**Kick-off: compact fiber laser cutting machine for sheet metal**

Our customer leases machines to small sheet-metal shops for months at a time. Users change, training is thin, and each machine is trucked and set up again several times. They want a cutter for 1300 x 900 mm sheet. We plan 300 a year.

**Our scope** is the chassis with axes, sheet support, scrap collection and controls. The interlocked hood, dust covers, laser source, chiller, extractor and computer are separate projects. Provide fixings for the hood.

**Targets**
- Travel 1300 x 900 mm. The nozzle must lift 100 mm clear of the sheet support.
- 500 mm/s along and across the sheet, 333 mm/s vertically; 4 m/s² in the plane; positioning within 0.05 mm.
- Cutting head 2.5 kg; 500 kg of sheet on the support.
- Sheets curl: apart from the head, nothing over the sheet may come within 50 mm of the support plane.
- An axis that overruns its end at full speed must survive.
- At most 2.5 x 2.2 x 1.8 m high and 1600 kg, moved by forklift.
- Users change burnt sheet supports with hand tools, and reach the head's focus setting and protective glass without tools.

**Given interfaces**
- 230 V single phase, 32 A.
- Source up to 1.5 kW; delivery fiber 7 mm thick with a QBH plug, never bent under 150 mm radius.
- Oxygen and nitrogen up to 20 bar; 150 mm extraction hose.
- Main switch and stop at least 0.6 m above the floor (IEC 60204-1). A stop removes drive power, laser enable and gas.

Workshops run from 10 to 35 °C, with metal dust.

**Our means:** a machine builder's shop with machining, turning, grinding, welding, sheet work, painting and electrical assembly. No mill takes a whole machine base. Suppliers cover castings, forgings, extrusions, mouldings, heat treatment, circuit boards and motion components.

**Design reasoning**

**Move the head, not the sheet**

The load decides the layout. A table that carries 500 kg at 4 m/s² needs 500 x 4 = 2,000 N before its own weight. If it also moved along the long axis, a 1.5 m table with 1.3 m of stroke would take 2.8 m, over the 2.5 m limit. A bridge with carriage and head comes to about 150 kg and needs 600 N. So the sheet lies still, the bridge runs front to back (Y), the carriage runs along it (X), and a slide lifts the head (Z).

The hopper fills the middle of the base, so the Y drives go at the sides. With one side driven, any give in rail blocks 120 mm apart shows up 15 times larger at the other side, 1,828 mm away. Both sides therefore have a motor and a screw. Each homes on its own switch, and the control stops both at 0.3 mm of skew.

**Screws that do not whirl**

Rack and pinion suits longer machines, but ordinary backlash would use up much of the 0.05 mm. Preloaded C5 ball screws avoid it and still reach the speed: 500 mm/s on a 25 mm lead is 1,200 rpm.

The X screw spans 1,761 mm between bearings. Fixed at one end and supported at the other, its first whirl is 1.89e8 x root diameter / span². A 25 mm screw with a 21.5 mm root gives 1,310 rpm, too close. A 32 mm screw with a 27 mm root gives about 1,600 rpm, so it runs at roughly three quarters of whirl. Y spans only 1,396 mm, where the 25 mm screw whirls near 2,090 rpm. The X screw's ends are necked down to the Y sizes, so all three drives share bearing housings, bearings, couplings and 850 W motors.

Each of these motors gives 2π x 5.39 x 0.9 / 0.025 = about 1,200 N. Rotating parts take most of the torque. Taking 14e-4 kg m² for the rotor, X has about 34e-4 in all, and 4 m/s² is 1,005 rad/s²: 3.4 N m of 5.39, before friction. With the carriage at one end, the nearer Y motor needs about 3.3 N m.

Z uses a 16 x 10 screw and a 400 W motor: 333 mm/s is 2,000 rpm. Holding the 6 kg slide takes about 0.1 N m, and the motor's brake holds 1.3.

A matched 7204 pair fixes each long screw at the motor end. A 1 mm gap under the bearing cap's flange makes the cap clamp the bearings, not the housing. The far bearing floats, because the screw and what carries it warm differently.

**Overruns will happen**

Limit switches come first, then polyurethane ring buffers around the screws. The nut's flange meets one, and the far end of its long housing the other. At full speed X carries about 27 J, of which some 23 J is in the spinning parts. The peak force is estimated at 9.5 kN. The end support's screws therefore stand on the buffer side of its foot, the edge that a hit tries to lift.

**A flat rail seat on a base nobody can mill**

The base is welded from laser-cut S235: 10 mm walls, 8 mm folded girders that close into boxes under the rails, and sawn floor tubes. At 300 a year this needs no large tooling. Between the feet, 70 mm stays open under the tubes for forks.

The finished base does not fit our mills, so the rail seats are separate. Each side deck is a 20 mm plate, milled in one set-up with its rail shoulder and drive pads. Ten jack screws level it, ten M8 screws hold it, and 5 mm of poured epoxy supports it. The target is one plane within 0.02 mm a metre.

Each side has one size 25 rail with two blocks.

**The bridge**

The beam is sand-cast A356, 1,974 mm long and 220 mm wide, open at the top. Casting gives 12 mm walls, cross ribs every 260 mm, rail lands and end pads in one piece; a welded beam would need many seams and then the same milling. The sides have 1° of draft. The X screw lies in the trough between two size 20 rails, close to the line of the guides.

With a second moment of about 14e6 mm⁴ across the holes in its floor, the 30 kg carriage at mid-span bends it at most 300 x 1,828³ / (48 x 70,000 x 14e6) = 0.04 mm. The height control follows that. The open top costs torsional stiffness, which the ribs only partly restore. How far the overhanging head twists the beam, and so shifts the nozzle, has to be worked out before release.

Saddles, housings, carriage and Z plates are milled 6061. Bearing caps are turned. A 3 mm spacer at each nut is ground to the measured gap, so the nut is not forced off the screw's line.

**Sheet support and scrap**

Thirty-five 3 mm slats stand loose in four combs. A 900 mm wide sheet lies on 30 of them, so an even 500 kg puts 164 N on each. Even at the middle of the widest 500 mm span, on the 31 mm section below the teeth, that is 20,500 N mm / 480 mm³ = 43 MPa. An inner comb carries up to about 1,900 N, spread over the sheet's 900 mm, on a span of 1,023 mm; with 85 mm left under its slots it sees about 38 MPa. The welded comb frame lifts out after two M6 screws and an earth wire are undone.

Below, a 3 mm hopper leads to a drawer that comes out through the middle front window. Its sides slope only 34°. Steeper sides would widen the outlet beyond what a drawer through the 474 mm window can serve, so flat offcuts must be raked down. A gable and a screen with 6 mm slots shield the mouth of the 150 mm duct from falling sparks and offcuts; fine sparks can still pass, so a bought spark trap ships with each machine and goes into the hose between duct and extractor. It costs suction, which the extractor has to make up.

**A fiber that will not bend under 150**

Cables and hoses cross from the side trough through a Y chain of 150 mm radius, then an X chain of 100 mm, then a Z arch of 150 mm. The fiber cannot use the X chain. Making that chain 150 would raise its upper run, tow bracket, carriage box and Z arch by 100 mm, all on the moving bridge.

Instead the fiber has a slim chain on its side, on a folded 4 mm aluminium shelf behind the beam. It lies 8 to 12 mm outside the pins' line in its chains, which gives 153 to 157 mm there. Other bends are laid at 150.

**Controls in 170 mm**

The cabinet is 170 mm deep, on the right wall, with flat servo drives, filtered fans and a gasketed door. The stop button works a two-channel relay that drops the contactor, drive torque, Z brake supply, gas valves and laser interlock. One terminal board joins the computer to the X and Y drives and switches, the valves and the source; the Z drive follows the height controller.

**Building and servicing it**

Weld, stress relieve and paint the base; level and grout the decks; fit the slat frame and cabinet. Each X and Y screw drive is built on the bench, aligned to its rail, screwed down, then reamed and pinned. The beam is squared about a single dowel. Carriage, Z unit, chains and lines follow; slats and drawer go in last.

For the head, the user slackens two thumb screws, lifts the cover 10 mm and draws it forward. That bares the focus dial and the glass drawer.

**Check against the brief**

- Travel: met, 1300 x 900 mm. Nozzle lift: met, 116 mm above new slats.
- Speeds: met on motor ratings and calculated screw whirl. 4 m/s²: met by calculation.
- Positioning within 0.05 mm: missed by calculation. Over 1,300 mm the C5 class alone allows about 0.05 mm of lead error, and the X screw grows 0.015 mm per degree, or 0.2 mm over 15 °C. The leads must be mapped, and linear scales or a temperature correction worked out, then tested. The aluminium beam also grows 0.02 mm per degree more than the steel base across the rails.
- Metal dust: to be tested. 10 to 35 °C: missed. At 15 °C from the assembly temperature that growth is 0.3 mm, which loads the Y rail blocks sideways, and they bear only a few hundredths. The left saddle needs a leaf-spring joint to the beam that gives across the rails; its stiffness along them has to be worked out.
- Head of 2.5 kg and 500 kg of sheet: met by calculation, with the sheet load spread.
- 50 mm clearance: met, about 58 mm under the shelf's screw tips with 1 mm of estimated sag.
- Overrun: to be tested on X, Y and upwards on Z; missed downwards. The nozzle reaches 9 mm under new slat tips, 4 in its travel and 5 past it, before the slide's buffer acts, so only the touch signal guards the head, and its ceramic ring breaks first. Head and chain arm need one sprung mount, so that the fiber between them is not kinked as both yield upwards until the buffer has stopped the slide; its stroke, which grows with the sheet's thickness, has to be worked out and tested.
- Size: met, 2,271 x 1,940 mm over handles and lugs, about 1,600 mm high with Z raised.
- Mass: 1,200 kg estimated. A piece-by-piece sum is nearer 1,370 kg; both meet 1,600. Forklift: met, with 70 mm of fork room.
- Repeated trucking: to be tested for the axes; missed for slats and drawer. X and Y have no brakes, and a forgotten strap would let 150 kg roll. So three bolted locks hold the bridge to both girders and the carriage to the beam. A jolt of 2 g puts 150 x 20 / 2 = 1,500 N on each of the bridge's two, which an M8 screw bears easily. They stow on the front wall; as a lock can be forgotten too, a plate at each fork opening calls for them. Nothing holds the loose slats or the drawer yet; they need a catch.
- Support change and head access: met.
- Supply: met without source and chiller; 3.2 kW is 14 A, or about 23 A at a power factor of 0.6. The 9 A left will not run a 1.5 kW source, so the buyer must say whether it gets a feed of its own. Gas: the valves are rated 25 bar; the head and the nylon feed still need their suppliers' ratings for 20 bar at 35 °C, and pressure at the nozzle is to be tested. Nylon hose can ignite with oxygen at 20 bar, so the oxygen feed and the shared line to the head are PTFE hose in a covered steel braid, 9 mm outside and 5 inside, bought clean and rated for oxygen. It is to be tested in the X chain's 100 mm bend. Check valves keep oxygen out of the nylon nitrogen feed.
- Fiber: met, with no margin at the laid bends. A source whose cable needs 200 mm does not fit. Source power and plug: met, the head is rated 2 kW and has a QBH socket.
- Extraction hose: met. Hood fixings: met, twelve tapped lugs.
- Switch heights: met, 615 and 675 mm at their centres, with the base 20 mm off the floor. Levelling feet screwed right in take 6 mm off that, which leaves the main switch at 609; 10 mm lower on its panel it would miss by 1. Stop function: wired as asked, to be tested.

Open risks: the beam's screw pads need 0.07 mm, which milling may not hold over such a length, so they are measured and scraped where they miss. A small void may form low in the casting near a rib. The sideways chain, the X nut's size and rating, and the flat drives need their suppliers' confirmation. The chassis alone is a class 4 laser with open screws, and may run only with its dust covers and hood. The stop relay stays off until the hood's door switches close.

The model below has neither the saddle joint nor the sprung head mount yet, nor the catch for slats and drawer, nor scales or a temperature correction, and I will not release it without them.

design.py (build123d, millimetres) builds the pieces and their assembly, and ends with product, the parts list, where each made piece names the folder of its shop programs. Part 1 of 4:

FILE: design.py
"""Fiber laser cutting gantry, 1300 x 900: welded base, twin-screw bridge, carriage and head slide."""
import functools
import math
from collections import defaultdict, namedtuple

from build123d import *


# ---- Base weldment; heights from its underside
BASE_W, BASE_L, BASE_H, WALL = 2000, 1830, 800, 10
LIFT = 20  # on levelling feet
DECK = LIFT + BASE_H  # top of the side decks over the floor
INNER_X, INNER_L = BASE_W / 2 - WALL, BASE_L - 2 * WALL
WELL_X, SILL_Z = 765, 720  # half width of the table well, and its front edge
RELIEF_X, RELIEF_Z = 770, 50  # fork room between the feet
END_WINDOWS = [((-788, -338), (230, 620)), ((-237, 237), (230, 620)), ((338, 788), (230, 620))]
SIDE_WINDOWS = [((150, 510), (235, 598)), ((640, 1043), (215, 617)), ((1270, 1715), (210, 512))]
FOOT_POCKETS = [((32, 252), (22, 132)), ((BASE_L - 252, BASE_L - 32), (22, 132))]
WINDOW_FRAME, SEAM = ((95, 565), (185, 650)), 1.5
PORT, PORT_Z, END_PORT_X, SIDE_PORT_Y = 90, 650, 884, 1440  # capped ports of the girders
LUG, LUG_Z, END_LUGS, SIDE_LUGS = (92, 55, 25), 110, (-870, 0, 870), (280, 880, 1480)
# No mill here takes the weldment: each side deck is milled by itself, levelled on jack screws, bolted and grouted
DECK_W, DECK_T, DECK_GAP, RAIL_SEAT, GROUT_T = 172, 20, 2, 4, 5
DECK_Y, DECK_SEAT_Z = (WALL + DECK_GAP, BASE_L - WALL - DECK_GAP), BASE_H - DECK_T - GROUT_T
DECK_BOLTS = [(x, y) for x in (-54, 54) for y in range(105, 1726, 405)]
DECK_JACKS, JACK_L = [(x, y - 25) for x, y in DECK_BOLTS], 20
GIRDER_T, GIRDER_R, GIRDER_Z, GIRDER_RIBS = 8, 10, 640, (200, 680, 1160, 1630)
FLOOR_Z, FLOOR_T, FLOOR_TUBE, FLOOR_TUBE_X = 200, 6, (100, 150, 4), 360
FOOT_L, FOOT_T, FOOT_X = 280, 20, 880
SILL, TIE_TUBE = (80, 80, 4), (100, 100, 4)
BULKHEAD_Y, REAR_DECK_Z = 1140, 776
WELL_Y = (WALL + SILL[0], BULKHEAD_Y)
WELL_MID = sum(WELL_Y) / 2
HOPPER_T, HOPPER_Z, OUTLET = 3, (330, 712), (205, 190)  # the outlet's half sizes
DUCT_D, DUCT_Z = 150, 500  # takes a 150 extraction hose
DUCT_HOOD_Z, DUCT_HOOD_PITCH, EAVE, SCREEN_SLOT, SCREEN_PITCH = (390, 625), 50, 12, 6, 10  # a gable over the duct's mouth
SCRAP_TRAY, SCRAP_PLAY, FLARE = (440, 410, 90), 2.5, (20, 50)  # a drawer that shuts the outlet
RUNNER_X, RUNNER_H = 170, END_WINDOWS[1][1][0] + 2 - FLOOR_Z - FLOOR_T  # just over the window's sill
HANDLE_SPAN, HANDLE_H, HANDLE_D = 120, 40, 12

# ---- Transport locks: three like brackets bolt the bridge, at Y -125, to both girders, and the carriage, at X 0, to the beam; they are drawn stowed
LOCK, LOCK_REACH, LOCK_RISE, LOCK_STEP, LOCK_SCREW = (120, 38, 60), 20.5, 48, 45, "Cap screw M8x20"  # length, foot and height; places of the holes
LOCK_SADDLE_Y, CARRIAGE_LOCK_Z, LOCK_STOWS, LOCK_STOW_Z = 95, 200, (130, 280, 430), 110
LOCK_PLATE, LOCK_PLATE_AT, LOCK_PLATE_SCREWS = (200, 90), (-230, 140), [(a, b) for a in (-90, 90) for b in (-35, 35)]

# ---- Slat table
SLATS, SLAT_PITCH, SLAT_T, SLAT_L, SLAT_H, SLAT_Z = 35, 30, 3, 1524, 55, 740
TEETH, TOOTH_PITCH, TOOTH_H = 44, 34, 24
SLAT_YS = [(k - (SLATS - 1) / 2) * SLAT_PITCH for k in range(SLATS)]
COMB_T, COMB_XS, COMB_Z, SLAT_PLAY = 6, (-660, -250, 250, 660), (655, 760), 0.6
FRAME_BAR, FRAME_TAB, FRAME_SCREW_Y = (1400, 25, 6), (80, 25), 42  # the tabs' width and front edge
FRAME_Y, LEDGE_W = (WELL_Y[0] - FRAME_BAR[1], BULKHEAD_Y - 2), 30
FRAME_EARTH, SILL_EARTH = (-686, 72), (-750, 72)

# ---- Axes; from here on heights count from the deck
BEAM_Y, CARRIAGE_X, NOZZLE_Z = 1180, 88, 71
# Z reaches 4 under new slat tips, for thin sheet on worn slats; a touch of the nozzle on the earthed table stops it, and the ceramic ring breaks first
Y_RANGE, X_RANGE, Z_RANGE = [-740, 160], [-610 - CARRIAGE_X, 690 - CARRIAGE_X], [-80, 40]
SIDE_X, Y_SCREW_Z, X_SCREW_Z = 914, 95, 210
Y_SHOULDER, Y_THREAD, X_SHOULDER, X_THREAD = 1575, 1375, 880, 1740  # each screw's fixed shoulder and thread length

# ---- Profile rails to ISO 12090-1
Guide = namedtuple("Guide", "size w h waist sink screw height gap block_w block_l steel_l along across thread deep")
GUIDE_25 = Guide(25, 23, 22, 16.6, 9, "Cap screw M6x25", 40, 5.5, 48, 84, 58, 35, 35, 6, 8)
GUIDE_20 = Guide(20, 20, 17.5, 14.6, 8.5, "Cap screw M5x20", 30, 4.6, 44, 77.5, 50.5, 36, 32, 5, 6)
GUIDE_15 = Guide(15, 15, 15, 11, 5.3, "Cap screw M4x20", 28, 4.3, 34, 61.4, 39.4, 26, 26, 4, 5)
RAIL_PITCH, Y_RAIL, X_RAIL, Z_RAIL = 60, 1340, 1600, 300
Y_RAIL_MID, Y_BLOCKS, X_RAIL_Y, X_BLOCKS = 890, (-60, 60), 76, (-48, 48)
X_RAIL_MID, X_RAIL_EDGE, Z_RAIL_EDGE = 25, 3.5, 3  # heights of the shoulders that the rails are pushed against

# ---- Screw drive of X and Y: x runs along the screw from its fixed shoulder, z is up
Screw = namedtuple("Screw", "d lead journal journal_l lock_l end end_l tail tail_l groove clip nut nut_l flange flange_t flats circle angle bolt necks", defaults=[(0, 0)])
SCREW_25 = Screw(25, 25, 20, 53, 15, 17, 25, 20, 18, 19, 1.2, 47, 57, 74, 12, 56, 60, 30, "Cap screw M6x25")
# The long X screw is thicker, against whirl, with a DIN 69051-5 nut. Its track runs out into necks, and from there its ends are those of the Y screws
SCREW_32 = SCREW_25._replace(d=32, nut=50, nut_l=80, flange=80, flats=62, circle=65, angle=45, bolt="Cap screw M8x30", necks=(35, 42))
SCREW_16 = Screw(16, 10, 12, 36, 14, 10, 15, 10, 11, 9.6, 1, 28, 57, 48, 10, 40, 38, 45, "Cap screw M5x20")
Bearing = namedtuple("Bearing", "bore outside width land")
B_204, B_001, B_000 = Bearing(20, 47, 14, 28.6), Bearing(12, 28, 8, 17.1), Bearing(10, 26, 8, 15.1)
Motor = namedtuple("Motor", "flange flange_t pilot pilot_l circle shaft shaft_l length bolt")
MOTOR_850 = Motor(130, 12, 110, 6, 145, 19, 58, 137, "Cap screw M8x30")
MOTOR_400 = Motor(60, 8, 50, 3, 70, 14, 30, 126, "Cap screw M5x20")
POWER_PLUG, ENCODER_PLUG = (-58, 96), (-120, 62)  # along the motor and over its axis
CENTRE_H, HOUSING_TOP, HOUSING_X, HOUSING_W = 55, 38, (-125, 3), 96
FOOT_W, FOOT_H, FOOT_SPAN, FOOT_STEP = 130, 22, 112, 9  # a dowel and a screw lie a step each side of a riser's middle
RISER_L, RISER_H, HOUSING_RISERS = 40, Y_SCREW_Z - CENTRE_H + RAIL_SEAT, (-17, -77)
SUPPORT_X = 10  # middle of the end support, past the thread
PLATE_W, PLATE_Z, PLATE_T = 150, (-90, 65), 25
PLATE_SCREWS, PLATE_DOWELS = [(y, z) for y in (-39, 39) for z in (-22, 22)], [(-39, 0), (39, 0)]
CAP_D, CAP_T, CAP_CIRCLE, CAP_NOSE = 72, 12, 60, (36, 15)
CAP_GAP = 1  # under each bearing cap's flange, on Z too, so that its spigot clamps even the narrowest matched pair
BUFFER_D, BUFFER_L, BEAD_D, BEAD_X = 58, 70, 33, (4, 9)  # its bead snaps into a groove of the nose
SPACER_L, COUPLING_X = 11, -55
NUT_HOUSING, NUT_DOWN, NUT_UP, NUT_SPAN = (198, 88, 62), (-42, -174), (-70, -150), 72
FITTING_T = 3  # a spacer at each nut, ground to the measured gap so that the nut runs at the height of its bearings
Y_NUT, X_NUT = -108, -119  # the nut flange's seat, from the middle of beam and carriage

# ---- Bridge
SADDLE_X, SADDLE_T, SADDLE_EDGE = (-90, 73), 25, 5
SADDLE_Z = GUIDE_25.height - RAIL_SEAT
BEAM_X, BEAM_W, BEAM_Z, BEAM_WALL, DRAFT = SIDE_X + SADDLE_X[1], 220, (82, 230), 12, 1
BEAM_FOOT, BEAM_PAD = SADDLE_Z + SADDLE_T, X_SCREW_Z - CENTRE_H
LAND_Z, LAND_Y, LAND_T, LAND_X = X_SCREW_Z + NUT_HOUSING[2] / 2 + FITTING_T - GUIDE_20.height, (62, 101), 18, 825
TUNNEL_W, TUNNEL_Z, PAD_X, PAD_W, PAD_R = 98, 133, SIDE_X - SADDLE_X[1], 190, 12
RIB_PITCH, RIB_T, RIB_Z, LIGHTENING_D = 260, 10, 165, 110
LIGHTENING_XS = [(k + 0.5) * RIB_PITCH for k in range(-3, 3)]
BEAM_BOLTS, BEAM_DOWEL = [(x, y) for x in (-61, 61) for y in (-80, 80)], (-61, 0)
END_SCREWS, END_PLATE_T = [(y, z) for y in (-96, 96) for z in (78, 130)], 12
SHEET, BEND_R, SKIRT = 2, 2, 16  # covers; deep ones have their sides butt-welded to a skirt, and ground flush
TRAY_T, BRACKET_T, ARM_T = 3, 4, 6  # what a hand may lean on; the inner bend radius is the thickness
SHIELD_H, GUIDE_L, GUIDE_Y, GUIDE_X = 160, 1650, 42, 75
SHIELD_SCREWS, GUIDE_SCREWS = [(-50, 26), (50, 26)], (-780, -390, 0, 390, 780)
LEFT_PLATE_Z, HOOD_X, HOOD_Z = (35, 362), 1175, (20, 382)
HOOD_RIM, HOOD_SCREW_X, HOOD_SCREWS = 0.5, 6.5, {-1: (145, 200), 1: (55, 105)}
TRAY_X, TRAY_Z, TRAY_Y, TRAY_SCREW_Y, TRAY_SCREWS = (-950, 1150), 203, (120, 266), 105.5, range(-900, 901, 225)
TRAY_BRACKET, TRAY_BRACKET_XS, TRAY_BRACKET_SCREWS = (38, 145, 95), range(-786, 565, 450), [(-24, -28), (-24, -78)]
Y_SWITCHES, X_SWITCHES = [(40, 318), (40, 1462)], [(-708, 138), (788, 138)]  # trip 8 to 12 past the range, before the buffers
SWITCH_H, Y_SWITCH_H, SWITCH_SPAN = 35, 26, 38

# ---- Carriage and Z slide, from the middle of the carriage
CARRIAGE_W, CARRIAGE_Y, CARRIAGE_T = 180, (-116, 148), 15
CARRIAGE_Z = LAND_Z + GUIDE_20.height
GUSSET, GUSSET_X, GUSSET_FOOT, GUSSET_FACE = (106, 130, 12), 81, (20, 88), (24, 116)
Z_BASE_Z, Z_BASE_T, Z_CHANNEL, Z_KEY = (78, 390), 28, (70, 17), 3
Z_LAND_Y = CARRIAGE_Y[0] - Z_BASE_T
Z_CENTRE_H, Z_SHOULDER, Z_THREAD = 22, 317, 228
Z_SCREW_Y = Z_LAND_Y + Z_CHANNEL[1] - Z_CENTRE_H
Z_HOUSING_X, Z_HOUSING_SCREWS, Z_FOOT_SPAN, Z_SUPPORT_L = (-87, 2), (-30, -62), 56, 20
Z_FLANGE = (12, 64)
Z_CAP_D, Z_CAP_T, Z_CAP_CIRCLE, Z_BUFFER_L, Z_SPACER_L, Z_COUPLING_X = 42, 5, 35, 12, 7, -36
Z_RAIL_X, Z_RAIL_MID, Z_BLOCKS, Z_NUT = 60, 230, (199, 283), 243
Z_NUT_BLOCK, Z_NUT_SCREWS = (40, 56), [(x, y) for x in (10, 30) for y in (-22, 22)]
SLIDE_W, SLIDE_Z, SLIDE_T = 160, (165, 325), 12
SLIDE_Y = Z_LAND_Y - GUIDE_15.height - SLIDE_T  # the head's mounting face
Z_NUT_TOP = Z_SCREW_Y - SLIDE_Y - SLIDE_T - FITTING_T
HEAD_AXIS, HEAD_L, HEAD_HOLES = 60, 344.9, [(x, 120.5 + z) for x in (-37.5, 37.5) for z in (0, 25, 50)]
HEAD_Y = SLIDE_Y - HEAD_AXIS
WATER_PORT, GAS_PORT, SENSE_PORT, AMPLIFIER_Z, PLUG_L = (19, 23, 271), (52, -8, 126), (-40, 0, 86), 172, 50
Z_SWITCHES = [(-83.5, 108), (83.5, 334)]  # a rail block trips each 2 past the range; the buffers stand 5 past it
ARM_SCREWS, HATCH_SCREWS = [(x, z) for x in (-22, 22) for z in (298, 316)], [(-68, -158), (68, -158)]
Z_HOUSING_Z, Z_HOUSING_FRONT, Z_SIDE_SCREWS = (75, 542), -252, (130, 310)
COVER_Y, COVER_R, COVER_SCREW_Y, COVER_SCREWS = (-300, -236), 38, -244, (130, 480)
COVER_STUD_D, COVER_LIFT = 7, 10  # the cover hangs on two studs at the left and two thumb screws at the right
BOX_Y, BOX_TOP, BOX_EAVE, BOX_SCREWS = (-114, 270), 500, 285, {-1: (-60, 120), 1: (-60, 10)}
TOW_X, TOW_SCREWS, LOOP_WAY_Y = (110, 186), (-5, 35, 75), 30
TOW_LOBE, TOW_RELIEF = [(200, 280), (200, 350)], [(126, 328), (50, 328)]  # of the tow bracket: for the tow bar, and for the fiber
LID_SLOT_Y = (HEAD_Y - 34, HEAD_Y + 44)
HANGER_SCREWS = [(-28, 104), (28, 104)]

# ---- Drag chains: x runs from the first pin along the fixed run, z toward the moving run
LINK_W, LINK_H, LINK_ROOM, LINK_RELIEF, LID_T, LINK_BACK = 90, 50, (74, 38), 11, 1.5, 1  # the last: degrees that a link bends backward
ANCHOR_L, ANCHOR_H, ANCHOR_HOLE, ANCHOR_SPAN = 48, 26.5, 37, 44
X_CHAIN_R, X_CHAIN_Y, X_CHAIN_PINS = 100, 211, (776, 132)  # first pin on the bridge, last on the carriage
Y_CHAIN_R, Y_CHAIN_X, Y_CHAIN_PINS = 150, 1100, (524, 341)  # first pin on the base, last on the bridge
Z_CHAIN_R, Z_CHAIN_PINS = Y_CHAIN_R, (520, 546)
LONG_PITCH, X_PITCH = 80, 56
Z_CHAIN_Y, CHAIN_Z = HEAD_Y + 2 * Z_CHAIN_R, TRAY_Z + ANCHOR_H
X_ANCHOR_Z = CHAIN_Z + 2 * X_CHAIN_R + ANCHOR_H

# ---- Fiber chain: the X chain is too tight for the fiber, which has a slim one of its own, lying on its side under the tray
FIBER_R, FIBER_D = 150, 7  # the least bend radius, moving or laid
FIBER_LANES = {"Y": 12, "Fiber": 12, "Z": 8}  # in each chain it lies so far outside the pins' line
Width = namedtuple("Width", "outside inside")
WIDE, SLIM = Width(LINK_W, LINK_ROOM[0]), Width(37, 25)
LINKS = {"Chain link": (LONG_PITCH, Y_CHAIN_R, WIDE), "X chain link": (X_PITCH, X_CHAIN_R, WIDE), "Fiber chain link": (LONG_PITCH, FIBER_R, SLIM)}  # pitch, the radius at which they stop, and width
SLIM_END_L, SLIM_END_H, SLIM_FOOT, SLIM_HOLES = 56, 20, (30, 47, 4), (16, 37)  # the foot's length, reach and thickness; its holes' span and reach
SHELF_X, SHELF_Z, SHELF_BACK, SHELF_T, SHELF_R = (-830, 700), 64, 486, 4, 6
SHELF_RIM, SHELF_FLANGE, SHELF_SCREW_Z, SHELF_SCREWS, SHELF_CLIPS = 22, 68, 118, range(-692, 659, 225), (280, 460, 640)
FIBER_CHAIN_Y, FIBER_CHAIN_Z, FIBER_CHAIN_PINS = 146, SHELF_Z + SLIM_END_H, (57, -36)  # first pin on the bridge, last on the carriage
FIBER_DROP_Y, FIBER_DROP, FIBER_SWERVE = 166, (880, 735), (230, 150)  # corners of its way down to the shelf, and over to its chain
TRAY_GROMMET_X, TRAY_GROMMET = 848, (32, 40, 46, 2)  # bore, groove, rim, lip
TOW_BAR_X, TOW_BAR_Z, TOW_BAR, TOW_BAR_SPAN = 186, 332, (20, 30), 15
TOW_BAR_Y = (CARRIAGE_Y[1] + BRACKET_T, FIBER_CHAIN_Y + 2 * FIBER_R + ANCHOR_H)
TOW_BAR_SCREWS = [(TOW_BAR_X, TOW_BAR_Z + side * TOW_BAR_SPAN / 2) for side in (-1, 1)]
FIBER_RISE_X, FIBER_CLIP_Y, FIBER_TURN_Y, FIBER_LEVEL = 101, 285, 210, Z_CHAIN_PINS[0] - 28 - FIBER_R  # up behind the carriage, and through the eye of the X chain

# ---- Side cabinet: x counts from the right wall
TROUGH_Z, TROUGH_TOP, TROUGH_SCREWS = TRAY_Z - 2 * Y_CHAIN_R, 3, [(x, y) for x in (30, 150) for y in (230, 930, 1630)]
CABINET_D, CABINET_Y, CABINET_Z = 170, (32, BASE_L), (-535, TROUGH_Z - TRAY_T)
CABINET_ROWS, SHELL_SCREWS = (-150, -492), [(y, -132) for y in (130, 900, 1640)]
BACK_PLATE_SCREWS = [(250, CABINET_ROWS[0]), *((y, z) for y in (540, 1155, 1750) for z in CABINET_ROWS)]  # between the wall's windows
DOOR_Y, MAIN_SWITCH, MAIN_SWITCH_SPAN, STOP_BUTTON = 194, (138, -205), 48, (95, -145)  # both stand over 600 above the floor
SWITCH_PANEL_SCREWS, DOOR_SCREWS = ([(y, z) for y in ys for z in (CABINET_Z[0] + 15, CABINET_Z[1] - 15)] for ys in ((50, 180), (211, 745, 1279, 1813)))
LIP, GASKET_W, GASKET_T, GASKET_GAP, DOOR_RIM = 25, 20, 3, 2, 14
LIP_X, JAMB = CABINET_D - SHEET - GASKET_GAP, (44, 16)  # face of the lips and jambs
DOOR_GRIPS, DOOR_FILTERS, FILTER, FILTER_MAT = (712, 1312), [(y, -420) for y in (310, 445, 580)], (124, 12), (92, 8)
DOOR_PINS = [(y, CABINET_Z[1] - 15) for y in DOOR_GRIPS]
PANEL_X, PANEL_Y, PANEL_ROW, DIN_RAIL = 20, (220, 1780), -375, (225, 521)  # face of the back plate
LANE_X, RISER_Y, ENTRY = Y_CHAIN_X - BASE_W / 2, 430, (86, 36)  # cut-out of a size 16 industrial connector
CABLE_ENTRY, HOSE_ENTRY, VALVE_BLOCK = (LANE_X, RISER_Y + 3), (LANE_X, TROUGH_Z + 23), (42, 115)  # gas and water stay outside the cabinet
SOCKETS, MAINS_GLAND = {"Network socket": (116, -222), "Console socket": (116, -290), "Laser socket": (116, -360)}, (116, -508)
COMPUTER_SOCKET, D_SUB, D_SUB_SPAN, D_SUB_DEPTH = (100, -425), (11.4, 56.4), 63.5, 14  # D-sub shell C
GLAND_X, ROOF_GLANDS = 33, {"left switch": (1500,), "switches": (1535, 1570), "right motor": (1685, 1720), "left motor": (1755, 1790)}
FANS, FAN_SPAN, LUG_L, LUG_H = [(88, -215), (88, -420)], 105, 15, 2.2
HOOD_ENTRY, WIDE_ENTRY = (1108, 289), (112, 65)  # passes the X motor's plugs and the hand that locks them
SLIDE_EARTH, CARRIAGE_EARTH, TRAY_EARTH, BASE_EARTH = (-60, 305), (0, 20), (1069, 135), (330, -122)
SHELL_EARTH, DOOR_EARTH, SWITCH_PANEL_EARTH = (70, 180), (240, -240), (160, -300)
CLIP_T, CLIP_REACH = 1.2, 8  # the screw's distance from the cable's edge
DECK_LANE, DECK_CLIPS, TRAY_LANE, TRAY_CLIPS = 59, range(450, 1351, 300), 156, range(-550, 951, 375)  # switch cables
WALL_LANES, WALL_CLIPS = {10: (-28, 1), 6: (-52, -1), 5: (-80, -1)}, range(-780, 781, 390)  # cables of the left motor and switch: height, side of the screw
BOARD, BOARD_Y, BOARD_HOLES, STANDOFF_H = (170, 100, 1.6), 790, [(0, 5), *((x, y) for x in (-80, 80) for y in (-45, 45))], 10
BOARD_PLUGS = {"supply": ([-66], -42), "laser": ([-39], -42), "drives": ([43, 15, -13], -42), "computer": ([0], -16),  # places along the board, and row
               "limits": ([-62, -44, -26, -8, 10], 42), "valves": ([29, 44], 42), "stop": ([61], 42)}
Unit = namedtuple("Unit", "size spots on_rail", defaults=[False])  # width, height, depth; places on the back plate
UNITS = {
    "Main breaker": Unit((36, 80, 70), [(265, PANEL_ROW)], True),
    "Drive breaker": Unit((36, 80, 70), [(310, PANEL_ROW)], True),
    "Control breaker": Unit((36, 80, 70), [(355, PANEL_ROW)], True),
    "Contactor": Unit((45, 76, 80), [(415, PANEL_ROW)], True),
    "Safety relay": Unit((45, 90, 75), [(475, PANEL_ROW)], True),
    "Mains filter": Unit((50, 85, 40), [(551, PANEL_ROW)]),
    "Power supply": Unit((97, 129, 30), [(640, PANEL_ROW)]),
    "Height controller": Unit((130, 85, 50), [(950, PANEL_ROW)]),
    "Servo drive 400 W": Unit((160, 140, 42), [(1105, PANEL_ROW)]),
    "Servo drive 1 kW": Unit((170, 140, 65), [(y, PANEL_ROW) for y in (1285, 1470, 1655)]),  # drives of the flat kind, which lie on their broad side
    "Earth bar": Unit((100, 14, 16), [(290, -225)]),
    "Gas valve block": Unit((70, 96, 60), []),
}

# ---- Cables and hoses
POWER, SIGNAL, SENSOR, EARTH, HOSE, FIBER = "black rubber", "dark grey rubber", "grey rubber", "green rubber", "#3f8fb5 plastic", "yellow plastic"
Line = namedtuple("Line", "d finish u v")  # u, v: its lane in the chains, across and up
LINES = {
    "slide earth": Line(3, EARTH, -32, 0), "carriage earth": Line(3, EARTH, 26, 11), "bridge earth": Line(3, EARTH, 31, 11), "height sensor": Line(5, SENSOR, -26, 0),
    "Z power": Line(8, POWER, -9.5, 0), "Z encoder": Line(6, SIGNAL, 9, 0), "Z switch 1": Line(3, SENSOR, -20, 11), "Z switch 2": Line(3, SENSOR, 20, 11),
    "X power": Line(10, POWER, 10, 11), "X encoder": Line(6, SIGNAL, -10, 11), "X switch 1": Line(5, SENSOR, -26, 11), "X switch 2": Line(5, SENSOR, -32.5, 11),
    "gas": Line(9, HOSE, 28, 0), "fiber": Line(FIBER_D, FIBER, 0, -FIBER_LANES["Y"]), "water in": Line(6, HOSE, -19, 0), "water out": Line(6, HOSE, 19, 0),
}
TROUGH_LINES = ("gas", "fiber", "water in", "water out")
VALVE_LINES = {"oxygen valve": Line(4, SENSOR, 38, -9), "nitrogen valve": Line(4, SENSOR, 31, -9)}
GAS_FEEDS = {"oxygen": Line(9, HOSE, 37, 0), "nitrogen": Line(6, HOSE, 28, 0)}

# ---- Fasteners; cap screws into metal are fitted with medium thread lock, but for those of the transport locks, which are undone at each move
COARSE = {3: 0.5, 4: 0.7, 5: 0.8, 6: 1, 8: 1.25, 10: 1.5, 20: 2.5}
CLEARANCE = {3: 3.4, 4: 4.5, 5: 5.5, 6: 6.6, 8: 9}
COUNTERBORE = {4: 8, 5: 10, 6: 11, 8: 15}
CAP_HEADS = {3: (5.5, 2.5), 4: (7, 3), 5: (8.5, 4), 6: (10, 5), 8: (13, 6)}  # ISO 4762: head, key
BUTTON_HEADS = {4: (7.6, 2.5), 6: (10.5, 4)}  # ISO 7380
CLINCH_HOLES = {"Clinch nut": 5.4, "Earth stud": 4, "Door pin": 4, "Standoff": 4.2}
COVER_SCREW, ARM_SCREW, PANEL_SCREW, SHELF_SCREW = (f"Button screw with thread lock M{size}" for size in ("4x8", "4x12", "6x12", "6x16"))
DOWEL_D, DOWEL_PRESS, DOWEL_GRIP, LEAD_IN = 6, 0.02, 10, 0.5
CLOSE_PLACE, BEAM_PLACE = 0.02, 0.07  # of faces that align screws and rails; the X blocks bear 0.13 of height between their two rails

# ======== Features
X, Y, Z = Vector(1, 0, 0), Vector(0, 1, 0), Vector(0, 0, 1)
CUT, SIDES = Mode.SUBTRACT, (-1, 1)
Drilling = namedtuple("Drilling", "kind mouth way d depth extra screw")
_drillings, _pockets = [], []


def piece(make):
    """Builds a piece once, and keeps its tables of holes and pockets with it for the screws and the machine programs."""
    @functools.wraps(make)
    @functools.cache
    def built(*sizes):
        _drillings.clear()
        _pockets.clear()
        shape = make(*sizes)
        shape.drillings, shape.pockets = list(_drillings), list(_pockets)
        return shape
    return built


def both(size):
    return (-size / 2, size / 2)


def around(middle, size):
    return (middle - size / 2, middle + size / 2)


def square(circle, angle=45):
    """Four places on a bolt circle."""
    return [(a * circle / 2 * math.cos(math.radians(angle)), b * circle / 2 * math.sin(math.radians(angle))) for a in SIDES for b in SIDES]


def at(origin=(0, 0, 0), x=X, z=Z):
    return Plane(origin, x_dir=x, z_dir=z).location


def across(axis, place):
    """The sketch plane square to an axis: (y, z), (x, z) or (x, y)."""
    return Plane.YZ.offset(place) if axis == X else Plane.XZ.offset(-place) if axis == Y else Plane.XY.offset(place)


def window(u, v, r=0, mode=CUT):
    """A rectangle of a sketch, from edge to edge."""
    with Locations((sum(u) / 2, sum(v) / 2)):
        sizes = abs(u[1] - u[0]), abs(v[1] - v[0])
        RectangleRounded(*sizes, r, mode=mode) if r else Rectangle(*sizes, mode=mode)


def outline(corners, mode=Mode.ADD):
    turn = sum(a[0] * b[1] - a[1] * b[0] for a, b in zip(corners, corners[1:] + corners[:1]))
    Polygon(*(corners if turn > 0 else corners[::-1]), align=None, mode=mode)


def mirrored(half):
    return half + [(-u, v) for u, v in reversed(half)]


def block(x, y, z, mode=Mode.ADD, r=0, axis=Z):
    """A box from face to face; its edges along the axis are rounded by r."""
    span, u, v = (x, y, z) if axis == X else (y, x, z) if axis == Y else (z, x, y)
    with BuildSketch(across(axis, min(span))) as section:
        window(u, v, r, Mode.ADD)
    extrude(section.sketch, abs(span[1] - span[0]), dir=axis, mode=mode)


def pocket(x, y, z, r=0):
    block(x, y, z, CUT, r)
    _pockets.append((x, y, z, r))


def prism(axis, span, corners, mode=Mode.ADD, r=0):
    with BuildSketch(across(axis, min(span))) as section:
        outline(corners)
        if r:
            fillet(section.vertices(), r)
    extrude(section.sketch, abs(span[1] - span[0]), dir=axis, mode=mode)


def rod(axis, span, d, spots=((0, 0),), mode=Mode.ADD, flats=0):
    """Rounds along an axis, or polygons of d across their flats."""
    with BuildSketch(across(axis, min(span))) as section:
        with Locations(*spots):
            RegularPolygon(d / 2, flats, major_radius=False) if flats else Circle(d / 2)
    extrude(section.sketch, abs(span[1] - span[0]), dir=axis, mode=mode)


def turned(profile, axis=X, mode=Mode.ADD):
    """Revolves (diameter, place along the axis) corners."""
    with BuildSketch(Plane.XZ) as section:
        outline([(s, d / 2) if axis == X else (d / 2, s) for d, s in profile])
    revolve(section.sketch, Axis((0, 0, 0), axis), mode=mode)


def folded(axis, span, corners, t=SHEET, r=BEND_R):
    """Sheet bent about lines along the axis; the corners lie on its middle plane."""
    with BuildSketch(across(axis, min(span))) as section:
        with BuildLine():
            FilletPolyline(*corners, radius=r + t / 2)
        trace(line_width=t)
    extrude(section.sketch, abs(span[1] - span[0]), dir=axis)


def pan(x, y, height):
    """Sheet with four rims folded up, which meet at the corners."""
    for axis, (near, far), (start, end) in ((Y, x, y), (X, y, x)):
        folded(axis, (start + 5, end - 5), [(near + 1, height), (near + 1, 1), (far - 1, 1), (far - 1, height)])
    for side, u, v in zip(SIDES, x, y):
        block((u, u - side * SHEET), (y[0] + SHEET + 0.5, y[1] - SHEET - 0.5), (6, height))
        block(x, (v, v - side * SHEET), (6, height))


def sink(kind, mouths, way, profile, d, depth, extra=0, screw=None):
    """Cuts a hole of (diameter, depth) corners at each mouth, and enters it in the hole table."""
    with BuildPart(mode=Mode.PRIVATE) as tool:
        turned([(0, 0), *profile], Z)
    add([Plane(mouth, z_dir=way).location * tool.part for mouth in mouths], mode=CUT)
    _drillings.extend(Drilling(kind, tuple(mouth), tuple(way), d, depth, extra, screw) for mouth in mouths)


def plain_holes(mouths, way, d, depth):
    sink("plain", mouths, way, [(d, 0), (d, depth), (0, depth)], d, depth)


def screw_size(screw):
    return tuple(int(n) for n in screw.rpartition("M")[2].split("x"))


def screw_holes(mouths, way, depth, screw, counterbore=0, play=0):
    size = screw_size(screw)[0]
    d = CLEARANCE[size] + play
    head = [(COUNTERBORE[size], 0), (COUNTERBORE[size], counterbore)] if counterbore else []
    sink("clear", mouths, way, [*head, (d, counterbore), (d, depth), (0, depth)], d, depth, counterbore, screw)


def tapped(mouths, way, d, depth, through=False):
    core, drilled = d - COARSE[d], depth + 2 * COARSE[d]
    end = [(0, depth)] if through else [(core, depth), (core, drilled), (0, drilled + 0.3 * core)]
    sink("tap", mouths, way, [(d, 0), (d, depth), *end], d, depth, 0 if through else drilled)


def clinch_holes(mouths, way, t, fastener="Clinch nut"):
    """For a fastener that is pressed into the sheet's far face."""
    d = CLINCH_HOLES[fastener]
    sink(fastener, mouths, way, [(d, 0), (d, t), (0, t)], d, t)


def clip_reach(d):
    """From a cable's axis to the screw of its clip."""
    return d / 2 + CLIP_REACH


def dowel_holes(mouths, way, through=0, press=False, kind="pin"):
    """Reamed 6 H7, or under size where the dowel is pressed in: a "pin" hole through all its pieces once they are aligned and screwed down, a "ream" hole by itself."""
    d, depth = DOWEL_D - press * DOWEL_PRESS, through or DOWEL_GRIP + 2
    sink(kind, mouths, way, [(d + 0.8, 0), (d, 0.4), (d, depth), (0, depth + (0 if through else 0.3 * d))], d, depth, 0 if through else depth)


def seat(mouth, way, d, depth):
    """A seat with a lead-in: bored H7 up to 50."""
    sink("seat", [mouth], way, [(d + 2 * LEAD_IN, 0), (d, LEAD_IN), (d, depth), (0, depth)], d, depth)


# ======== Base weldment
def port(u):
    window(around(u, PORT + 2 * SEAM), (PORT_Z, PORT_Z + PORT + SEAM), 4)


def end_wall(front):
    with BuildPart() as wall:
        with BuildSketch():
            window(both(BASE_W), (0, BASE_H), mode=Mode.ADD)
            window((-RELIEF_X, RELIEF_X), (-RELIEF_Z, RELIEF_Z), 25)
            if front:
                window((-WELL_X, WELL_X), (SILL_Z, BASE_H + 20), 5)
            for u, v in END_WINDOWS:
                window(u, v, 28)
            for side in SIDES:
                port(side * END_PORT_X)
        extrude(amount=WALL)
        outside, way = (WALL, -Z) if front else (0, Z)
        tapped([(LOCK_PLATE_AT[0] + a, LOCK_PLATE_AT[1] + b, outside) for a, b in LOCK_PLATE_SCREWS], way, 4, WALL, through=True)
        if front:
            tapped([(x + step, LOCK_STOW_Z + LOCK_RISE, WALL) for x in LOCK_STOWS for step in both(2 * LOCK_STEP)], -Z, 8, WALL, through=True)
        else:
            tapped([(x, BASE_H + z + side * clip_reach(d), 0) for d, (z, side) in WALL_LANES.items() for x in WALL_CLIPS], Z, 4, WALL, through=True)
    return wall.part


@piece
def make_front_wall():
    return end_wall(True)


@piece
def make_rear_wall():
    return end_wall(False)


def side_wall(left):
    with BuildPart() as wall:
        with BuildSketch():
            window((WALL, BASE_L - WALL), (0, DECK_SEAT_Z), mode=Mode.ADD)
            for u, v in SIDE_WINDOWS + FOOT_POCKETS:
                window(u, v, 8)
            port(SIDE_PORT_Y)
            if left:
                (y0, y1), (z0, z1) = WINDOW_FRAME
                window((y0 - SEAM, y1 + SEAM), (z0, z1 + SEAM), 4)
        extrude(amount=WALL)
        if not left:
            tapped([(y, BASE_H + z, WALL) for y, z in SHELL_SCREWS + BACK_PLATE_SCREWS], -Z, 6, WALL, through=True)
            tapped([(BASE_EARTH[0], BASE_H + BASE_EARTH[1], WALL)], -Z, 4, WALL, through=True)
    return wall.part


@piece
def make_left_wall():
    return side_wall(True)


@piece
def make_right_wall():
    return side_wall(False)


@piece
def make_window_frame():
    with BuildPart() as frame:
        with BuildSketch():
            window(*WINDOW_FRAME, 4, Mode.ADD)
            window(*SIDE_WINDOWS[0], 8)
        extrude(amount=WALL)
    return frame.part


@piece
def make_port_cap():
    with BuildPart() as cap:
        block(both(PORT), (0, PORT), (0, WALL), r=4)
    return cap.part


@piece
def make_hood_lug():
    width, reach, t = LUG
    with BuildPart() as lug:
        block(both(width), (0, reach), (0, t))
        fillet(lug.edges().filter_by(Axis.Z).group_by(Axis.Y)[-1], 6)
        tapped([(0, 32, t)], -Z, 10, t, through=True)  # for the safety hood
    return lug.part


def foot_holes(risers, dowelled):
    """Screw and dowel places, along and across a screw drive, over these risers; the end support's screws hold down the edge that its buffer lifts."""
    screws = [(x - FOOT_STEP, y) for x in risers for y in both(FOOT_SPAN)]
    return screws, [(x + FOOT_STEP, y) for x in risers[:dowelled] for y in both(FOOT_SPAN)]


def drive_risers(thread):
    return [thread + SUPPORT_X, *HOUSING_RISERS]


def rail_holes(length):
    count = (length - 16) // RAIL_PITCH + 1
    return [(k - (count - 1) / 2) * RAIL_PITCH for k in range(count)]


@piece
def make_side_deck():
    screws, dowels = foot_holes(drive_risers(Y_THREAD), 2)
    tail, near, far = (Y_SHOULDER - s for s in drive_risers(Y_THREAD))
    small = [(DECK_LANE - clip_reach(5), y) for y in DECK_CLIPS] + [(s * GUIDE_X, GUIDE_Y + GUIDE_L / 2 + y) for s in SIDES for y in GUIDE_SCREWS]
    small += [(x, y + step) for x, y in Y_SWITCHES for step in both(SWITCH_SPAN)]
    with BuildPart() as deck:
        block(both(DECK_W), DECK_Y, (-DECK_T, 0))
        pocket((-GUIDE_25.w / 2, GUIDE_25.w / 2 + 3), DECK_Y, (-RAIL_SEAT, 0))  # one flank is the rail's shoulder
        for first, last in ((tail, tail), (near, far)):  # the risers' pads lie in the plane of the rail seat
            pocket(both(FOOT_W + 2), (first - RISER_L / 2 - 7, last + RISER_L / 2 + 7), (-RAIL_SEAT, 0), 7)
        screw_holes([(*p, 0) for p in DECK_BOLTS], -Z, DECK_T, "Cap screw M8x30", 9, play=1)
        tapped([(*p, 0) for p in DECK_JACKS], -Z, 8, DECK_T, through=True)
        tapped([(0, Y_RAIL_MID + y, -RAIL_SEAT) for y in rail_holes(Y_RAIL)], -Z, 6, DECK_T - RAIL_SEAT, through=True)
        tapped([(x, Y_SHOULDER - s, -RAIL_SEAT) for s, x in screws], -Z, 8, DECK_T - RAIL_SEAT, through=True)
        dowel_holes([(x, Y_SHOULDER - s, -RAIL_SEAT) for s, x in dowels], -Z, press=True)
        tapped([(x, y, 0) for x, y in small], -Z, 4, 8)
        tapped([(*p, 0) for p in SHIELD_SCREWS], -Z, 6, 11)
    return deck.part


@piece
def make_deck_seat():
    with BuildPart() as plate:
        block((WELL_X + GIRDER_T - SIDE_X, INNER_X - SIDE_X), both(INNER_L), (-WALL, 0))
        tapped([(x, y - BASE_L / 2, 0) for x, y in DECK_BOLTS], -Z, 8, WALL, through=True)
    return plate.part


@piece
def make_girder():  # closes a box with the side wall and deck seat
    mid, top = GIRDER_T / 2, BASE_H - GIRDER_Z - GIRDER_T / 2
    with BuildPart() as girder:
        folded(Y, both(INNER_L), [(SIDE_X - DECK_W / 2 - DECK_GAP - WELL_X, top), (mid, top), (mid, mid), (INNER_X - WELL_X, mid)], GIRDER_T, GIRDER_R)
        rod(Z, (0, GIRDER_T), 40, [(135, y) for y in (-810, -480, 0, 480, 810)], CUT)  # vents
        tapped([(SIDE_X + SADDLE_X[0] - LOCK_REACH - WELL_X, 0, BASE_H - GIRDER_Z)], -Z, 8, GIRDER_T, through=True)  # for the transport lock
    return girder.part


@piece
def make_girder_rib():
    width, height, snipe = INNER_X - WELL_X - GIRDER_T, DECK_SEAT_Z - WALL - GIRDER_Z - GIRDER_T, 15
    with BuildPart() as rib:
        prism(Z, (0, GIRDER_T), [(snipe, 0), (width, 0), (width, height), (0, height), (0, snipe)])
    return rib.part


@piece
def make_floor_plate():
    near, far, (inside, outside) = WALL + FOOT_L, BASE_L - WALL - FOOT_L, around(FLOOR_TUBE_X, FLOOR_TUBE[0])
    shelf = around(WELL_MID, SCRAP_TRAY[1] + 10)
    with BuildPart() as floor:
        with BuildSketch():
            window((-INNER_X, INNER_X), (WALL, BASE_L - WALL), mode=Mode.ADD)
            for side in SIDES:
                window((side * (outside - 10), side * 690), (near - 10, far + 10), 10)
            window((-inside - 10, inside + 10), (near - 10, shelf[0]), 10)
            window((-inside - 10, inside + 10), (shelf[1], far + 10), 10)
        extrude(amount=FLOOR_T)
    return floor.part


def box_tube(section, length):
    width, height, t = section
    with BuildPart() as tube:
        block(both(length), both(width), both(height), r=2 * t, axis=X)
        block(both(length), both(width - 2 * t), both(height - 2 * t), CUT, t, X)
        plain_holes([(0, 0, -height / 2)], Z, 8, t)  # vent
    return tube.part


@piece
def make_cross_tube():
    return box_tube(FLOOR_TUBE, 2 * RELIEF_X)


@piece
def make_long_tube():
    return box_tube(FLOOR_TUBE, INNER_L - 2 * FOOT_L)


@piece
def make_sill_tube():
    tube, (width, height, t) = box_tube(SILL, 2 * WELL_X), SILL
    middle = WALL + width / 2
    with BuildPart() as sill:
        add(tube)
        tapped([(side * COMB_XS[-1], FRAME_SCREW_Y - middle, height / 2) for side in SIDES], -Z, 6, t, through=True)
        tapped([(SILL_EARTH[0], SILL_EARTH[1] - middle, height / 2)], -Z, 4, t, through=True)
        plain_holes([(FRAME_EARTH[0], FRAME_EARTH[1] - middle, height / 2)], -Z, 8, t)  # clears the earth screw's tip
    return sill.part


@piece
def make_tie_tube():
    return box_tube(TIE_TUBE, 2 * WELL_X)


@piece
def make_foot_plate():
    with BuildPart() as plate:
        block(both(INNER_X - RELIEF_X), both(FOOT_L), (0, FOOT_T))
        tapped([(0, 0, FOOT_T)], -Z, 20, FOOT_T, through=True)
    return plate.part


@piece
def make_foot_rib():
    with BuildPart() as rib:
        block(both(FOOT_L), (0, FLOOR_Z - FOOT_T), both(WALL))
    return rib.part


@piece
def make_bulkhead():
    with BuildPart() as wall:
        with BuildSketch():
            outline(mirrored([(INNER_X, FLOOR_Z + FLOOR_T), (INNER_X, GIRDER_Z), (WELL_X, GIRDER_Z), (WELL_X, REAR_DECK_Z)]))
            for side in SIDES:
                window((side * 200, side * 800), (290, 570), 28)
            with Locations((0, DUCT_Z)):
                Circle(DUCT_D / 2 + 0.2, mode=CUT)
        extrude(amount=GIRDER_T)
    return wall.part


@piece
def make_rear_deck():
    with BuildPart() as deck:
        block((-WELL_X, WELL_X), (0, BASE_L - WALL - BULKHEAD_Y), (0, FLOOR_T))
    return deck.part


def hopper_slope(well, outlet):
    """Half size of the hopper's inner rim, and the slope of the plate that leans there."""
    rise = HOPPER_Z[1] - HOPPER_Z[0]
    slope = math.atan2(rise, well - outlet) + math.asin(HOPPER_T * math.sin(math.atan2(rise, well - outlet)) ** 2 / math.hypot(rise, well - outlet))
    return outlet + rise / math.tan(slope), slope


RIM_X, SIDE_SLOPE = hopper_slope(WELL_X, OUTLET[0])
RIM_Y, END_SLOPE = hopper_slope(WELL_Y[1] - WELL_MID, OUTLET[1])


def hopper_plate(low, high, slope, duct=False):
    with BuildPart() as plate:
        prism(Z, (-HOPPER_T, 0), mirrored([(low, 0), (high, (HOPPER_Z[1] - HOPPER_Z[0]) / math.sin(slope))]))
        if duct:
            rod(Z, (-HOPPER_T, 0), DUCT_D - 10, [(0, (DUCT_Z - HOPPER_Z[0]) / math.sin(slope))], CUT)
    return plate.part


@piece
def make_hopper_side():
    return hopper_plate(OUTLET[1], RIM_Y, SIDE_SLOPE)


@piece
def make_hopper_front():
    return hopper_plate(OUTLET[0], RIM_X, END_SLOPE)


@piece
def make_hopper_back():
    return hopper_plate(OUTLET[0], RIM_X, END_SLOPE, duct=True)


DUCT_Y = WELL_MID + OUTLET[1] + (DUCT_Z - HOPPER_Z[0]) / math.tan(END_SLOPE) + HOPPER_T / math.sin(END_SLOPE)
DUCT_L = round(BASE_L - DUCT_Y)


@piece
def make_exhaust_duct():
    with BuildPart() as duct:
        rod(Y, (-DUCT_D, DUCT_L), DUCT_D)
        rod(Y, (-DUCT_D, DUCT_L), DUCT_D - 2 * HOPPER_T, mode=CUT)
        split(bisect_by=Plane((0, 0, 0), z_dir=(0, math.sin(END_SLOPE), -math.cos(END_SLOPE))))
    return duct.part


def gable(height):
    """Half width of the duct's hood, so far under its ridge."""
    return height / math.tan(math.radians(DUCT_HOOD_PITCH))


@piece
def make_duct_hood():  # one flank: x runs back along the ridge, y down the gable
    height = DUCT_HOOD_Z[1] - DUCT_HOOD_Z[0]
    with BuildPart() as flank:
        prism(Z, both(HOPPER_T), [(0, 0), (height / math.tan(END_SLOPE), 0), (0, math.hypot(height, gable(height)))])
    return flank.part


@piece
def make_spark_screen():  # upright under the eave; its slots are as open as the duct's mouth
    height, rim = DUCT_HOOD_Z[1] - DUCT_HOOD_Z[0] - EAVE * math.tan(END_SLOPE), 6
    count = int(gable(height - 6 * rim) // SCREEN_PITCH)
    with BuildPart() as screen:
        with BuildSketch():
            outline([(0, 0), (-gable(height), -height), (gable(height), -height)])
            for x in range(-count * SCREEN_PITCH, count * SCREEN_PITCH + 1, SCREEN_PITCH):
                window(around(x, SCREEN_SLOT), (rim - height, -abs(x) / gable(1) - 2 * rim))
        extrude(amount=HOPPER_T)
    return screen.part


@piece
def make_comb():
    (front, back), (low, top), foot = FRAME_Y, COMB_Z, SILL_Z + FRAME_BAR[2]
    near, far = WELL_Y[0] + 3, BULKHEAD_Y - LEDGE_W - 3
    with BuildPart() as comb:
        with BuildSketch(Plane.XY.offset(-COMB_T / 2)):
            outline([(front, top), (front, foot), (near, foot), (near, SILL_Z), (near + SILL_Z - low, low), (far - 45, low), (far, low + 45), (far, foot), (back, foot), (back, top)])
            with Locations(*[(WELL_MID + y, top) for y in SLAT_YS]):
                Rectangle(SLAT_T + SLAT_PLAY, 2 * (top - SLAT_Z), mode=CUT)
        extrude(amount=COMB_T)
    return comb.part


@piece
def make_front_frame_bar():  # with the rear bar and the combs it makes the slat frame, a bare wearing part that lifts out
    (length, _, t), (tab, edge) = FRAME_BAR, FRAME_TAB
    with BuildPart() as bar:
        block(both(length), (FRAME_Y[0], WELL_Y[0]), (0, t))
        for side in SIDES:
            block(around(side * COMB_XS[-1], tab), (edge, WELL_Y[0]), (0, t), r=4)
        screw_holes([(side * COMB_XS[-1], FRAME_SCREW_Y, t) for side in SIDES], -Z, t, PANEL_SCREW, play=1.2)
        tapped([(*FRAME_EARTH, t)], -Z, 4, t, through=True)
    return bar.part


@piece
def make_rear_frame_bar():
    length, width, t = FRAME_BAR
    with BuildPart() as bar:
        block(both(length), (-width, 0), (0, t))
    return bar.part


@piece
def make_frame_ledge():
    with BuildPart() as ledge:
        block((-WELL_X, WELL_X), (-LEDGE_W, 0), (-GIRDER_T, 0))
    return ledge.part


@piece
def make_slat():
    root, land = SLAT_H - TOOTH_H, 1
    tips = [(k + 0.5) * TOOTH_PITCH for k in reversed(range(TEETH // 2))]
    teeth = [p for x in tips for p in ((x + TOOTH_PITCH / 2 - 2 * land, root), (x + land, SLAT_H), (x - land, SLAT_H), (x - TOOTH_PITCH / 2 + 2 * land, root))]
    with BuildPart() as slat:
        prism(Z, both(SLAT_T), mirrored([(SLAT_L / 2, 0), (SLAT_L / 2, root), *teeth]))
    return slat.part


@piece
def make_scrap_tray():
    width, length, height = SCRAP_TRAY
    with BuildPart() as tray:
        pan(both(width), both(length), height)
        for side in SIDES:
            screw_holes([(x, side * (length / 2 - SHEET), height - 25) for x in both(HANDLE_SPAN)], side * Y, SHEET, PANEL_SCREW)
    return tray.part


@piece
def make_tray_runner():  # its horn stops the tray under the outlet
    stop = WELL_MID + SCRAP_TRAY[1] / 2
    with BuildPart() as runner:
        prism(X, both(GIRDER_T), [(WALL, 0), (stop + 20, 0), (stop + 20, RUNNER_H + 40), (stop, RUNNER_H + 40), (stop, RUNNER_H), (WALL + 12, RUNNER_H), (WALL, RUNNER_H - 4)])
    return runner.part


@piece
def make_tray_guide():  # covers the tray's rim round the outlet; its flared legs lead the tray in
    (width, length, height), (out, ahead), t = SCRAP_TRAY, FLARE, HOPPER_T
    leg, top, end = width / 2 + SCRAP_PLAY + t / 2, RUNNER_H + height + SCRAP_PLAY + t / 2, length / 2 + 10
    with BuildPart() as guide:
        folded(Y, (-end, end), [(-leg, 0), (-leg, top), (leg, top), (leg, 0)], t, t)
        for side in SIDES:
            folded(Z, (0, RUNNER_H + 30), [(side * leg, 0), (side * leg, -end - 15), (side * (leg + out), -end - 15 - ahead)], t, t)
        block(*(both(2 * half) for half in OUTLET), around(top, t), CUT)
    return guide.part


@piece
def make_end_shield():
    t = BRACKET_T
    with BuildPart() as shield:
        folded(X, both(DECK_W), [(t / 2, SHIELD_H), (t / 2, t / 2), (GUIDE_Y - 2, t / 2)], t, t)
        screw_holes([(*p, t) for p in SHIELD_SCREWS], -Z, t, PANEL_SCREW)
    return shield.part

@piece
def make_bellows_guide():
    edge = DECK_W / 2 - GUIDE_X - 1
    with BuildPart() as guide:
        folded(Y, both(GUIDE_L), [(-9, 1), (edge, 1), (edge, 14)])
        screw_holes([(0, y, SHEET) for y in GUIDE_SCREWS], -Z, SHEET, COVER_SCREW, play=0.5)
    return guide.part


@piece
def make_transport_lock():  # its upright meets a saddle's inner flank or the beam's front, and its foot a girder or the carriage
    (length, foot, height), t = LOCK, ARM_T
    with BuildPart() as lock:
        folded(Y, both(length), [(-foot, t / 2), (-t / 2, t / 2), (-t / 2, height)], t, t)
        screw_holes([(-t, y, LOCK_RISE) for y in both(2 * LOCK_STEP)], X, t, LOCK_SCREW, play=1)
        plain_holes([(-LOCK_REACH, 0, t)], -Z, CLEARANCE[8] + 1, t)
    return lock.part


@piece
def make_transport_plate():  # printed: "Before lifting: bridge to Y -125, carriage to X 0, bolt in all three locks"
    width, height = LOCK_PLATE
    with BuildPart() as plate:
        block(both(width), both(height), (0, SHEET), r=5)
        screw_holes([(*p, SHEET) for p in LOCK_PLATE_SCREWS], -Z, SHEET, COVER_SCREW, play=0.5)
    return plate.part


# ======== Screw drive of X and Y
def bearing_foot(x, risers):
    screws, dowels = foot_holes(risers, 1)
    block(x, both(FOOT_W), (-CENTRE_H, FOOT_H - CENTRE_H))
    screw_holes([(*p, FOOT_H - CENTRE_H) for p in screws], -Z, FOOT_H, "Cap screw M8x35")
    dowel_holes([(*p, -CENTRE_H) for p in dowels], Z, through=FOOT_H)


@piece
def make_drive_housing():
    back, front = HOUSING_X
    wall = -2 * B_204.width - 8
    with BuildPart() as housing:
        block(HOUSING_X, both(HOUSING_W), (-CENTRE_H, HOUSING_TOP))
        bearing_foot(HOUSING_X, drive_risers(0)[1:])
        pocket((back - 25, wall), both(60), (-30, HOUSING_TOP), 10)  # room for the coupling
        seat((front, 0, 0), -X, B_204.outside, front + 2 * B_204.width)
        plain_holes([(-2 * B_204.width, 0, 0)], -X, 38, 9)
        tapped([(front, *p) for p in square(CAP_CIRCLE)], -X, 5, 10)
        tapped([(back, *p) for p in PLATE_SCREWS], X, 6, 16)
        dowel_holes([(back, *p) for p in PLATE_DOWELS], X, press=True)
    return housing.part


@piece
def make_motor_plate():
    recess = MOTOR_850.pilot_l + 1
    with BuildPart() as plate:
        block((0, PLATE_T), both(PLATE_W), PLATE_Z, r=10, axis=X)
        seat((0, 0, 0), X, MOTOR_850.pilot, recess)  # 130 servo flange
        plain_holes([(recess, 0, 0)], X, 56, PLATE_T - recess)
        tapped([(0, *p) for p in square(MOTOR_850.circle)], X, 8, PLATE_T, through=True)
        screw_holes([(recess, *p) for p in PLATE_SCREWS], X, PLATE_T - recess, "Cap screw M6x25", 7)
        dowel_holes([(PLATE_T, *p) for p in PLATE_DOWELS], -X, through=PLATE_T - recess)
    return plate.part


@piece
def make_end_support():
    front, depth = -RISER_L / 2, 26
    with BuildPart() as support:
        prism(X, both(RISER_L), mirrored([(40, -CENTRE_H), (40, HOUSING_TOP - 16), (24, HOUSING_TOP)]))
        bearing_foot(both(RISER_L), [0])
        fillet(support.edges().filter_by(Axis.X).group_by(Axis.Z)[1].sort_by(Axis.Y)[1:-1], 8.5)
        seat((front, 0, 0), X, B_204.outside, depth)  # the outer ring floats
        plain_holes([(front + depth, 0, 0)], X, 38, RISER_L - depth)
        tapped([(front, *p) for p in square(CAP_CIRCLE)], X, 5, 10)
    return support.part


@piece
def make_riser():
    screws, dowels = foot_holes([0], 1)
    with BuildPart() as riser:
        block(both(RISER_L), both(FOOT_W), (0, RISER_H))
        plain_holes([(*p, RISER_H) for p in screws], -Z, CLEARANCE[8], RISER_H)
        dowel_holes([(*p, RISER_H) for p in dowels], -Z, through=RISER_H)
    return riser.part


def buffer_cap(reach, gap):
    spigot, (nose, nose_l), bore, c = B_204.outside - 0.1, CAP_NOSE, SCREW_25.d + 2, LEAD_IN
    end, (near, far) = CAP_T + nose_l, (CAP_T + x for x in BEAD_X)
    with BuildPart() as cap:
        turned([*([(bore, 0), (38, 0), (38, -reach)] if gap else [(bore, -reach)]), (spigot - 2 * c, -reach), (spigot, c - reach), (spigot, gap), (CAP_D, gap),
                (CAP_D, CAP_T - c), (CAP_D - 2 * c, CAP_T), (nose, CAP_T), (nose, near), (BEAD_D, near), (BEAD_D, far), (nose, far), (nose, end - 2), (nose - 4, end), (bore, end)])
        screw_holes([(CAP_T, *p) for p in square(CAP_CIRCLE)], -X, CAP_T, "Cap screw M5x20")
    return cap.part


@piece
def make_bearing_cap():  # the gap under its flange lets it clamp the outer rings
    return buffer_cap(HOUSING_X[1], CAP_GAP)


@piece
def make_support_cap():
    return buffer_cap(3, 0)


def ring(bore, outside, length, c=0.3):
    with BuildPart() as part:
        turned([(bore, 0), (outside, 0), (outside, length), (bore, length)])
        chamfer(part.edges().filter_by(GeomType.CIRCLE), c)
    return part.part


@piece
def make_bearing_spacer():
    return ring(SCREW_25.journal + 0.1, 28, SPACER_L)


def nut_housing(s, hanging):  # its two ends meet the buffers
    length, width, height = NUT_HOUSING
    bolt, bolt_l = screw_size(s.bolt)
    with BuildPart() as housing:
        block((-length, 0), both(width), both(height))
        pocket((15 - length, -46), both(s.nut + 5), both(height), 10)
        seat((0, 0, 0), -X, s.nut, 56)
        plain_holes([(-length, 0, 0)], X, s.d + 5, 15)
        tapped([(0, *p) for p in square(s.circle, s.angle)], -X, bolt, bolt_l - s.flange_t + 2)
        if hanging:
            tapped([(x, y, height / 2) for x in NUT_UP for y in both(NUT_SPAN)], -Z, 6, 16)
        else:
            screw_holes([(x, y, height / 2) for x in NUT_DOWN for y in both(NUT_SPAN)], -Z, height, "Cap screw M6x40", 38)
    return housing.part


@piece
def make_nut_housing():
    return nut_housing(SCREW_25, False)


@piece
def make_x_nut_housing():
    return nut_housing(SCREW_32, True)


@piece
def make_nut_spacer():  # under the housing on Y, over it on X
    with BuildPart() as spacer:
        block((NUT_DOWN[1] - 12, NUT_DOWN[0] + 12), both(NUT_HOUSING[1]), (0, FITTING_T), r=3)
        rod(Z, (0, FITTING_T), 7, [(x, y) for x in NUT_DOWN + NUT_UP for y in both(NUT_SPAN)], CUT)
    return spacer.part


# ======== Bridge
def block_holes(guide):
    return [(a, b) for a in both(guide.along) for b in both(guide.across)]


@piece
def make_saddle():
    with BuildPart() as saddle:
        block(SADDLE_X, both(BEAM_W), (-SADDLE_EDGE, SADDLE_T), r=4)
        pocket((-GUIDE_25.block_w / 2, GUIDE_25.block_w / 2 + 0.1), both(BEAM_W), (-SADDLE_EDGE, 0))  # its flanks hold the blocks in line
        screw_holes([(b, y + a, SADDLE_T) for y in Y_BLOCKS for a, b in block_holes(GUIDE_25)], -Z, SADDLE_T, "Cap screw M6x25", 7)
        tapped([(x, Y_NUT - s, SADDLE_T) for s in NUT_DOWN for x in both(NUT_SPAN)], -Z, 6, 15)
        tapped([(*p, SADDLE_T) for p in BEAM_BOLTS], -Z, 8, SADDLE_T + SADDLE_EDGE, through=True)
        tapped([(SADDLE_X[0], y, LOCK_RISE - SADDLE_Z) for y in both(2 * LOCK_SADDLE_Y)], X, 8, 15)  # for the transport lock, on either side
        dowel_holes([(*BEAM_DOWEL, SADDLE_T)], -Z, press=True, kind="ream")
    return saddle.part


def beam_side(z):
    """Half width of the beam, which has draft from its top down."""
    return BEAM_W / 2 - (BEAM_Z[1] - z) * math.tan(math.radians(DRAFT))


def beam_body(stock=0):
    """The outside of the casting; stock lies on the faces that are milled."""
    lean, foot, top = math.tan(math.radians(2 * DRAFT)), BEAM_FOOT - stock, BEAM_Z[1] + stock
    end, flare = BEAM_X + stock, (top - foot) * math.tan(math.radians(DRAFT)) if stock else 0
    with BuildPart() as body:
        prism(Y, both(BEAM_W + 2), mirrored([(PAD_X - 18, BEAM_Z[0]), (PAD_X + stock, foot), (end, foot), (end + flare, top)]))
        prism(X, both(2 * end + 20), mirrored([(beam_side(foot), foot), (beam_side(top), top)]), Mode.INTERSECT)
        for side in SIDES:
            tunnel = mirrored([(TUNNEL_W / 2 + 30 * lean, BEAM_FOOT - 30), (TUNNEL_W / 2 - (TUNNEL_Z - BEAM_FOOT) * lean, TUNNEL_Z)])
            prism(Y, both(BEAM_W + 2), [(side * SIDE_X + u, v) for u, v in tunnel], CUT, 6)
    return body.part
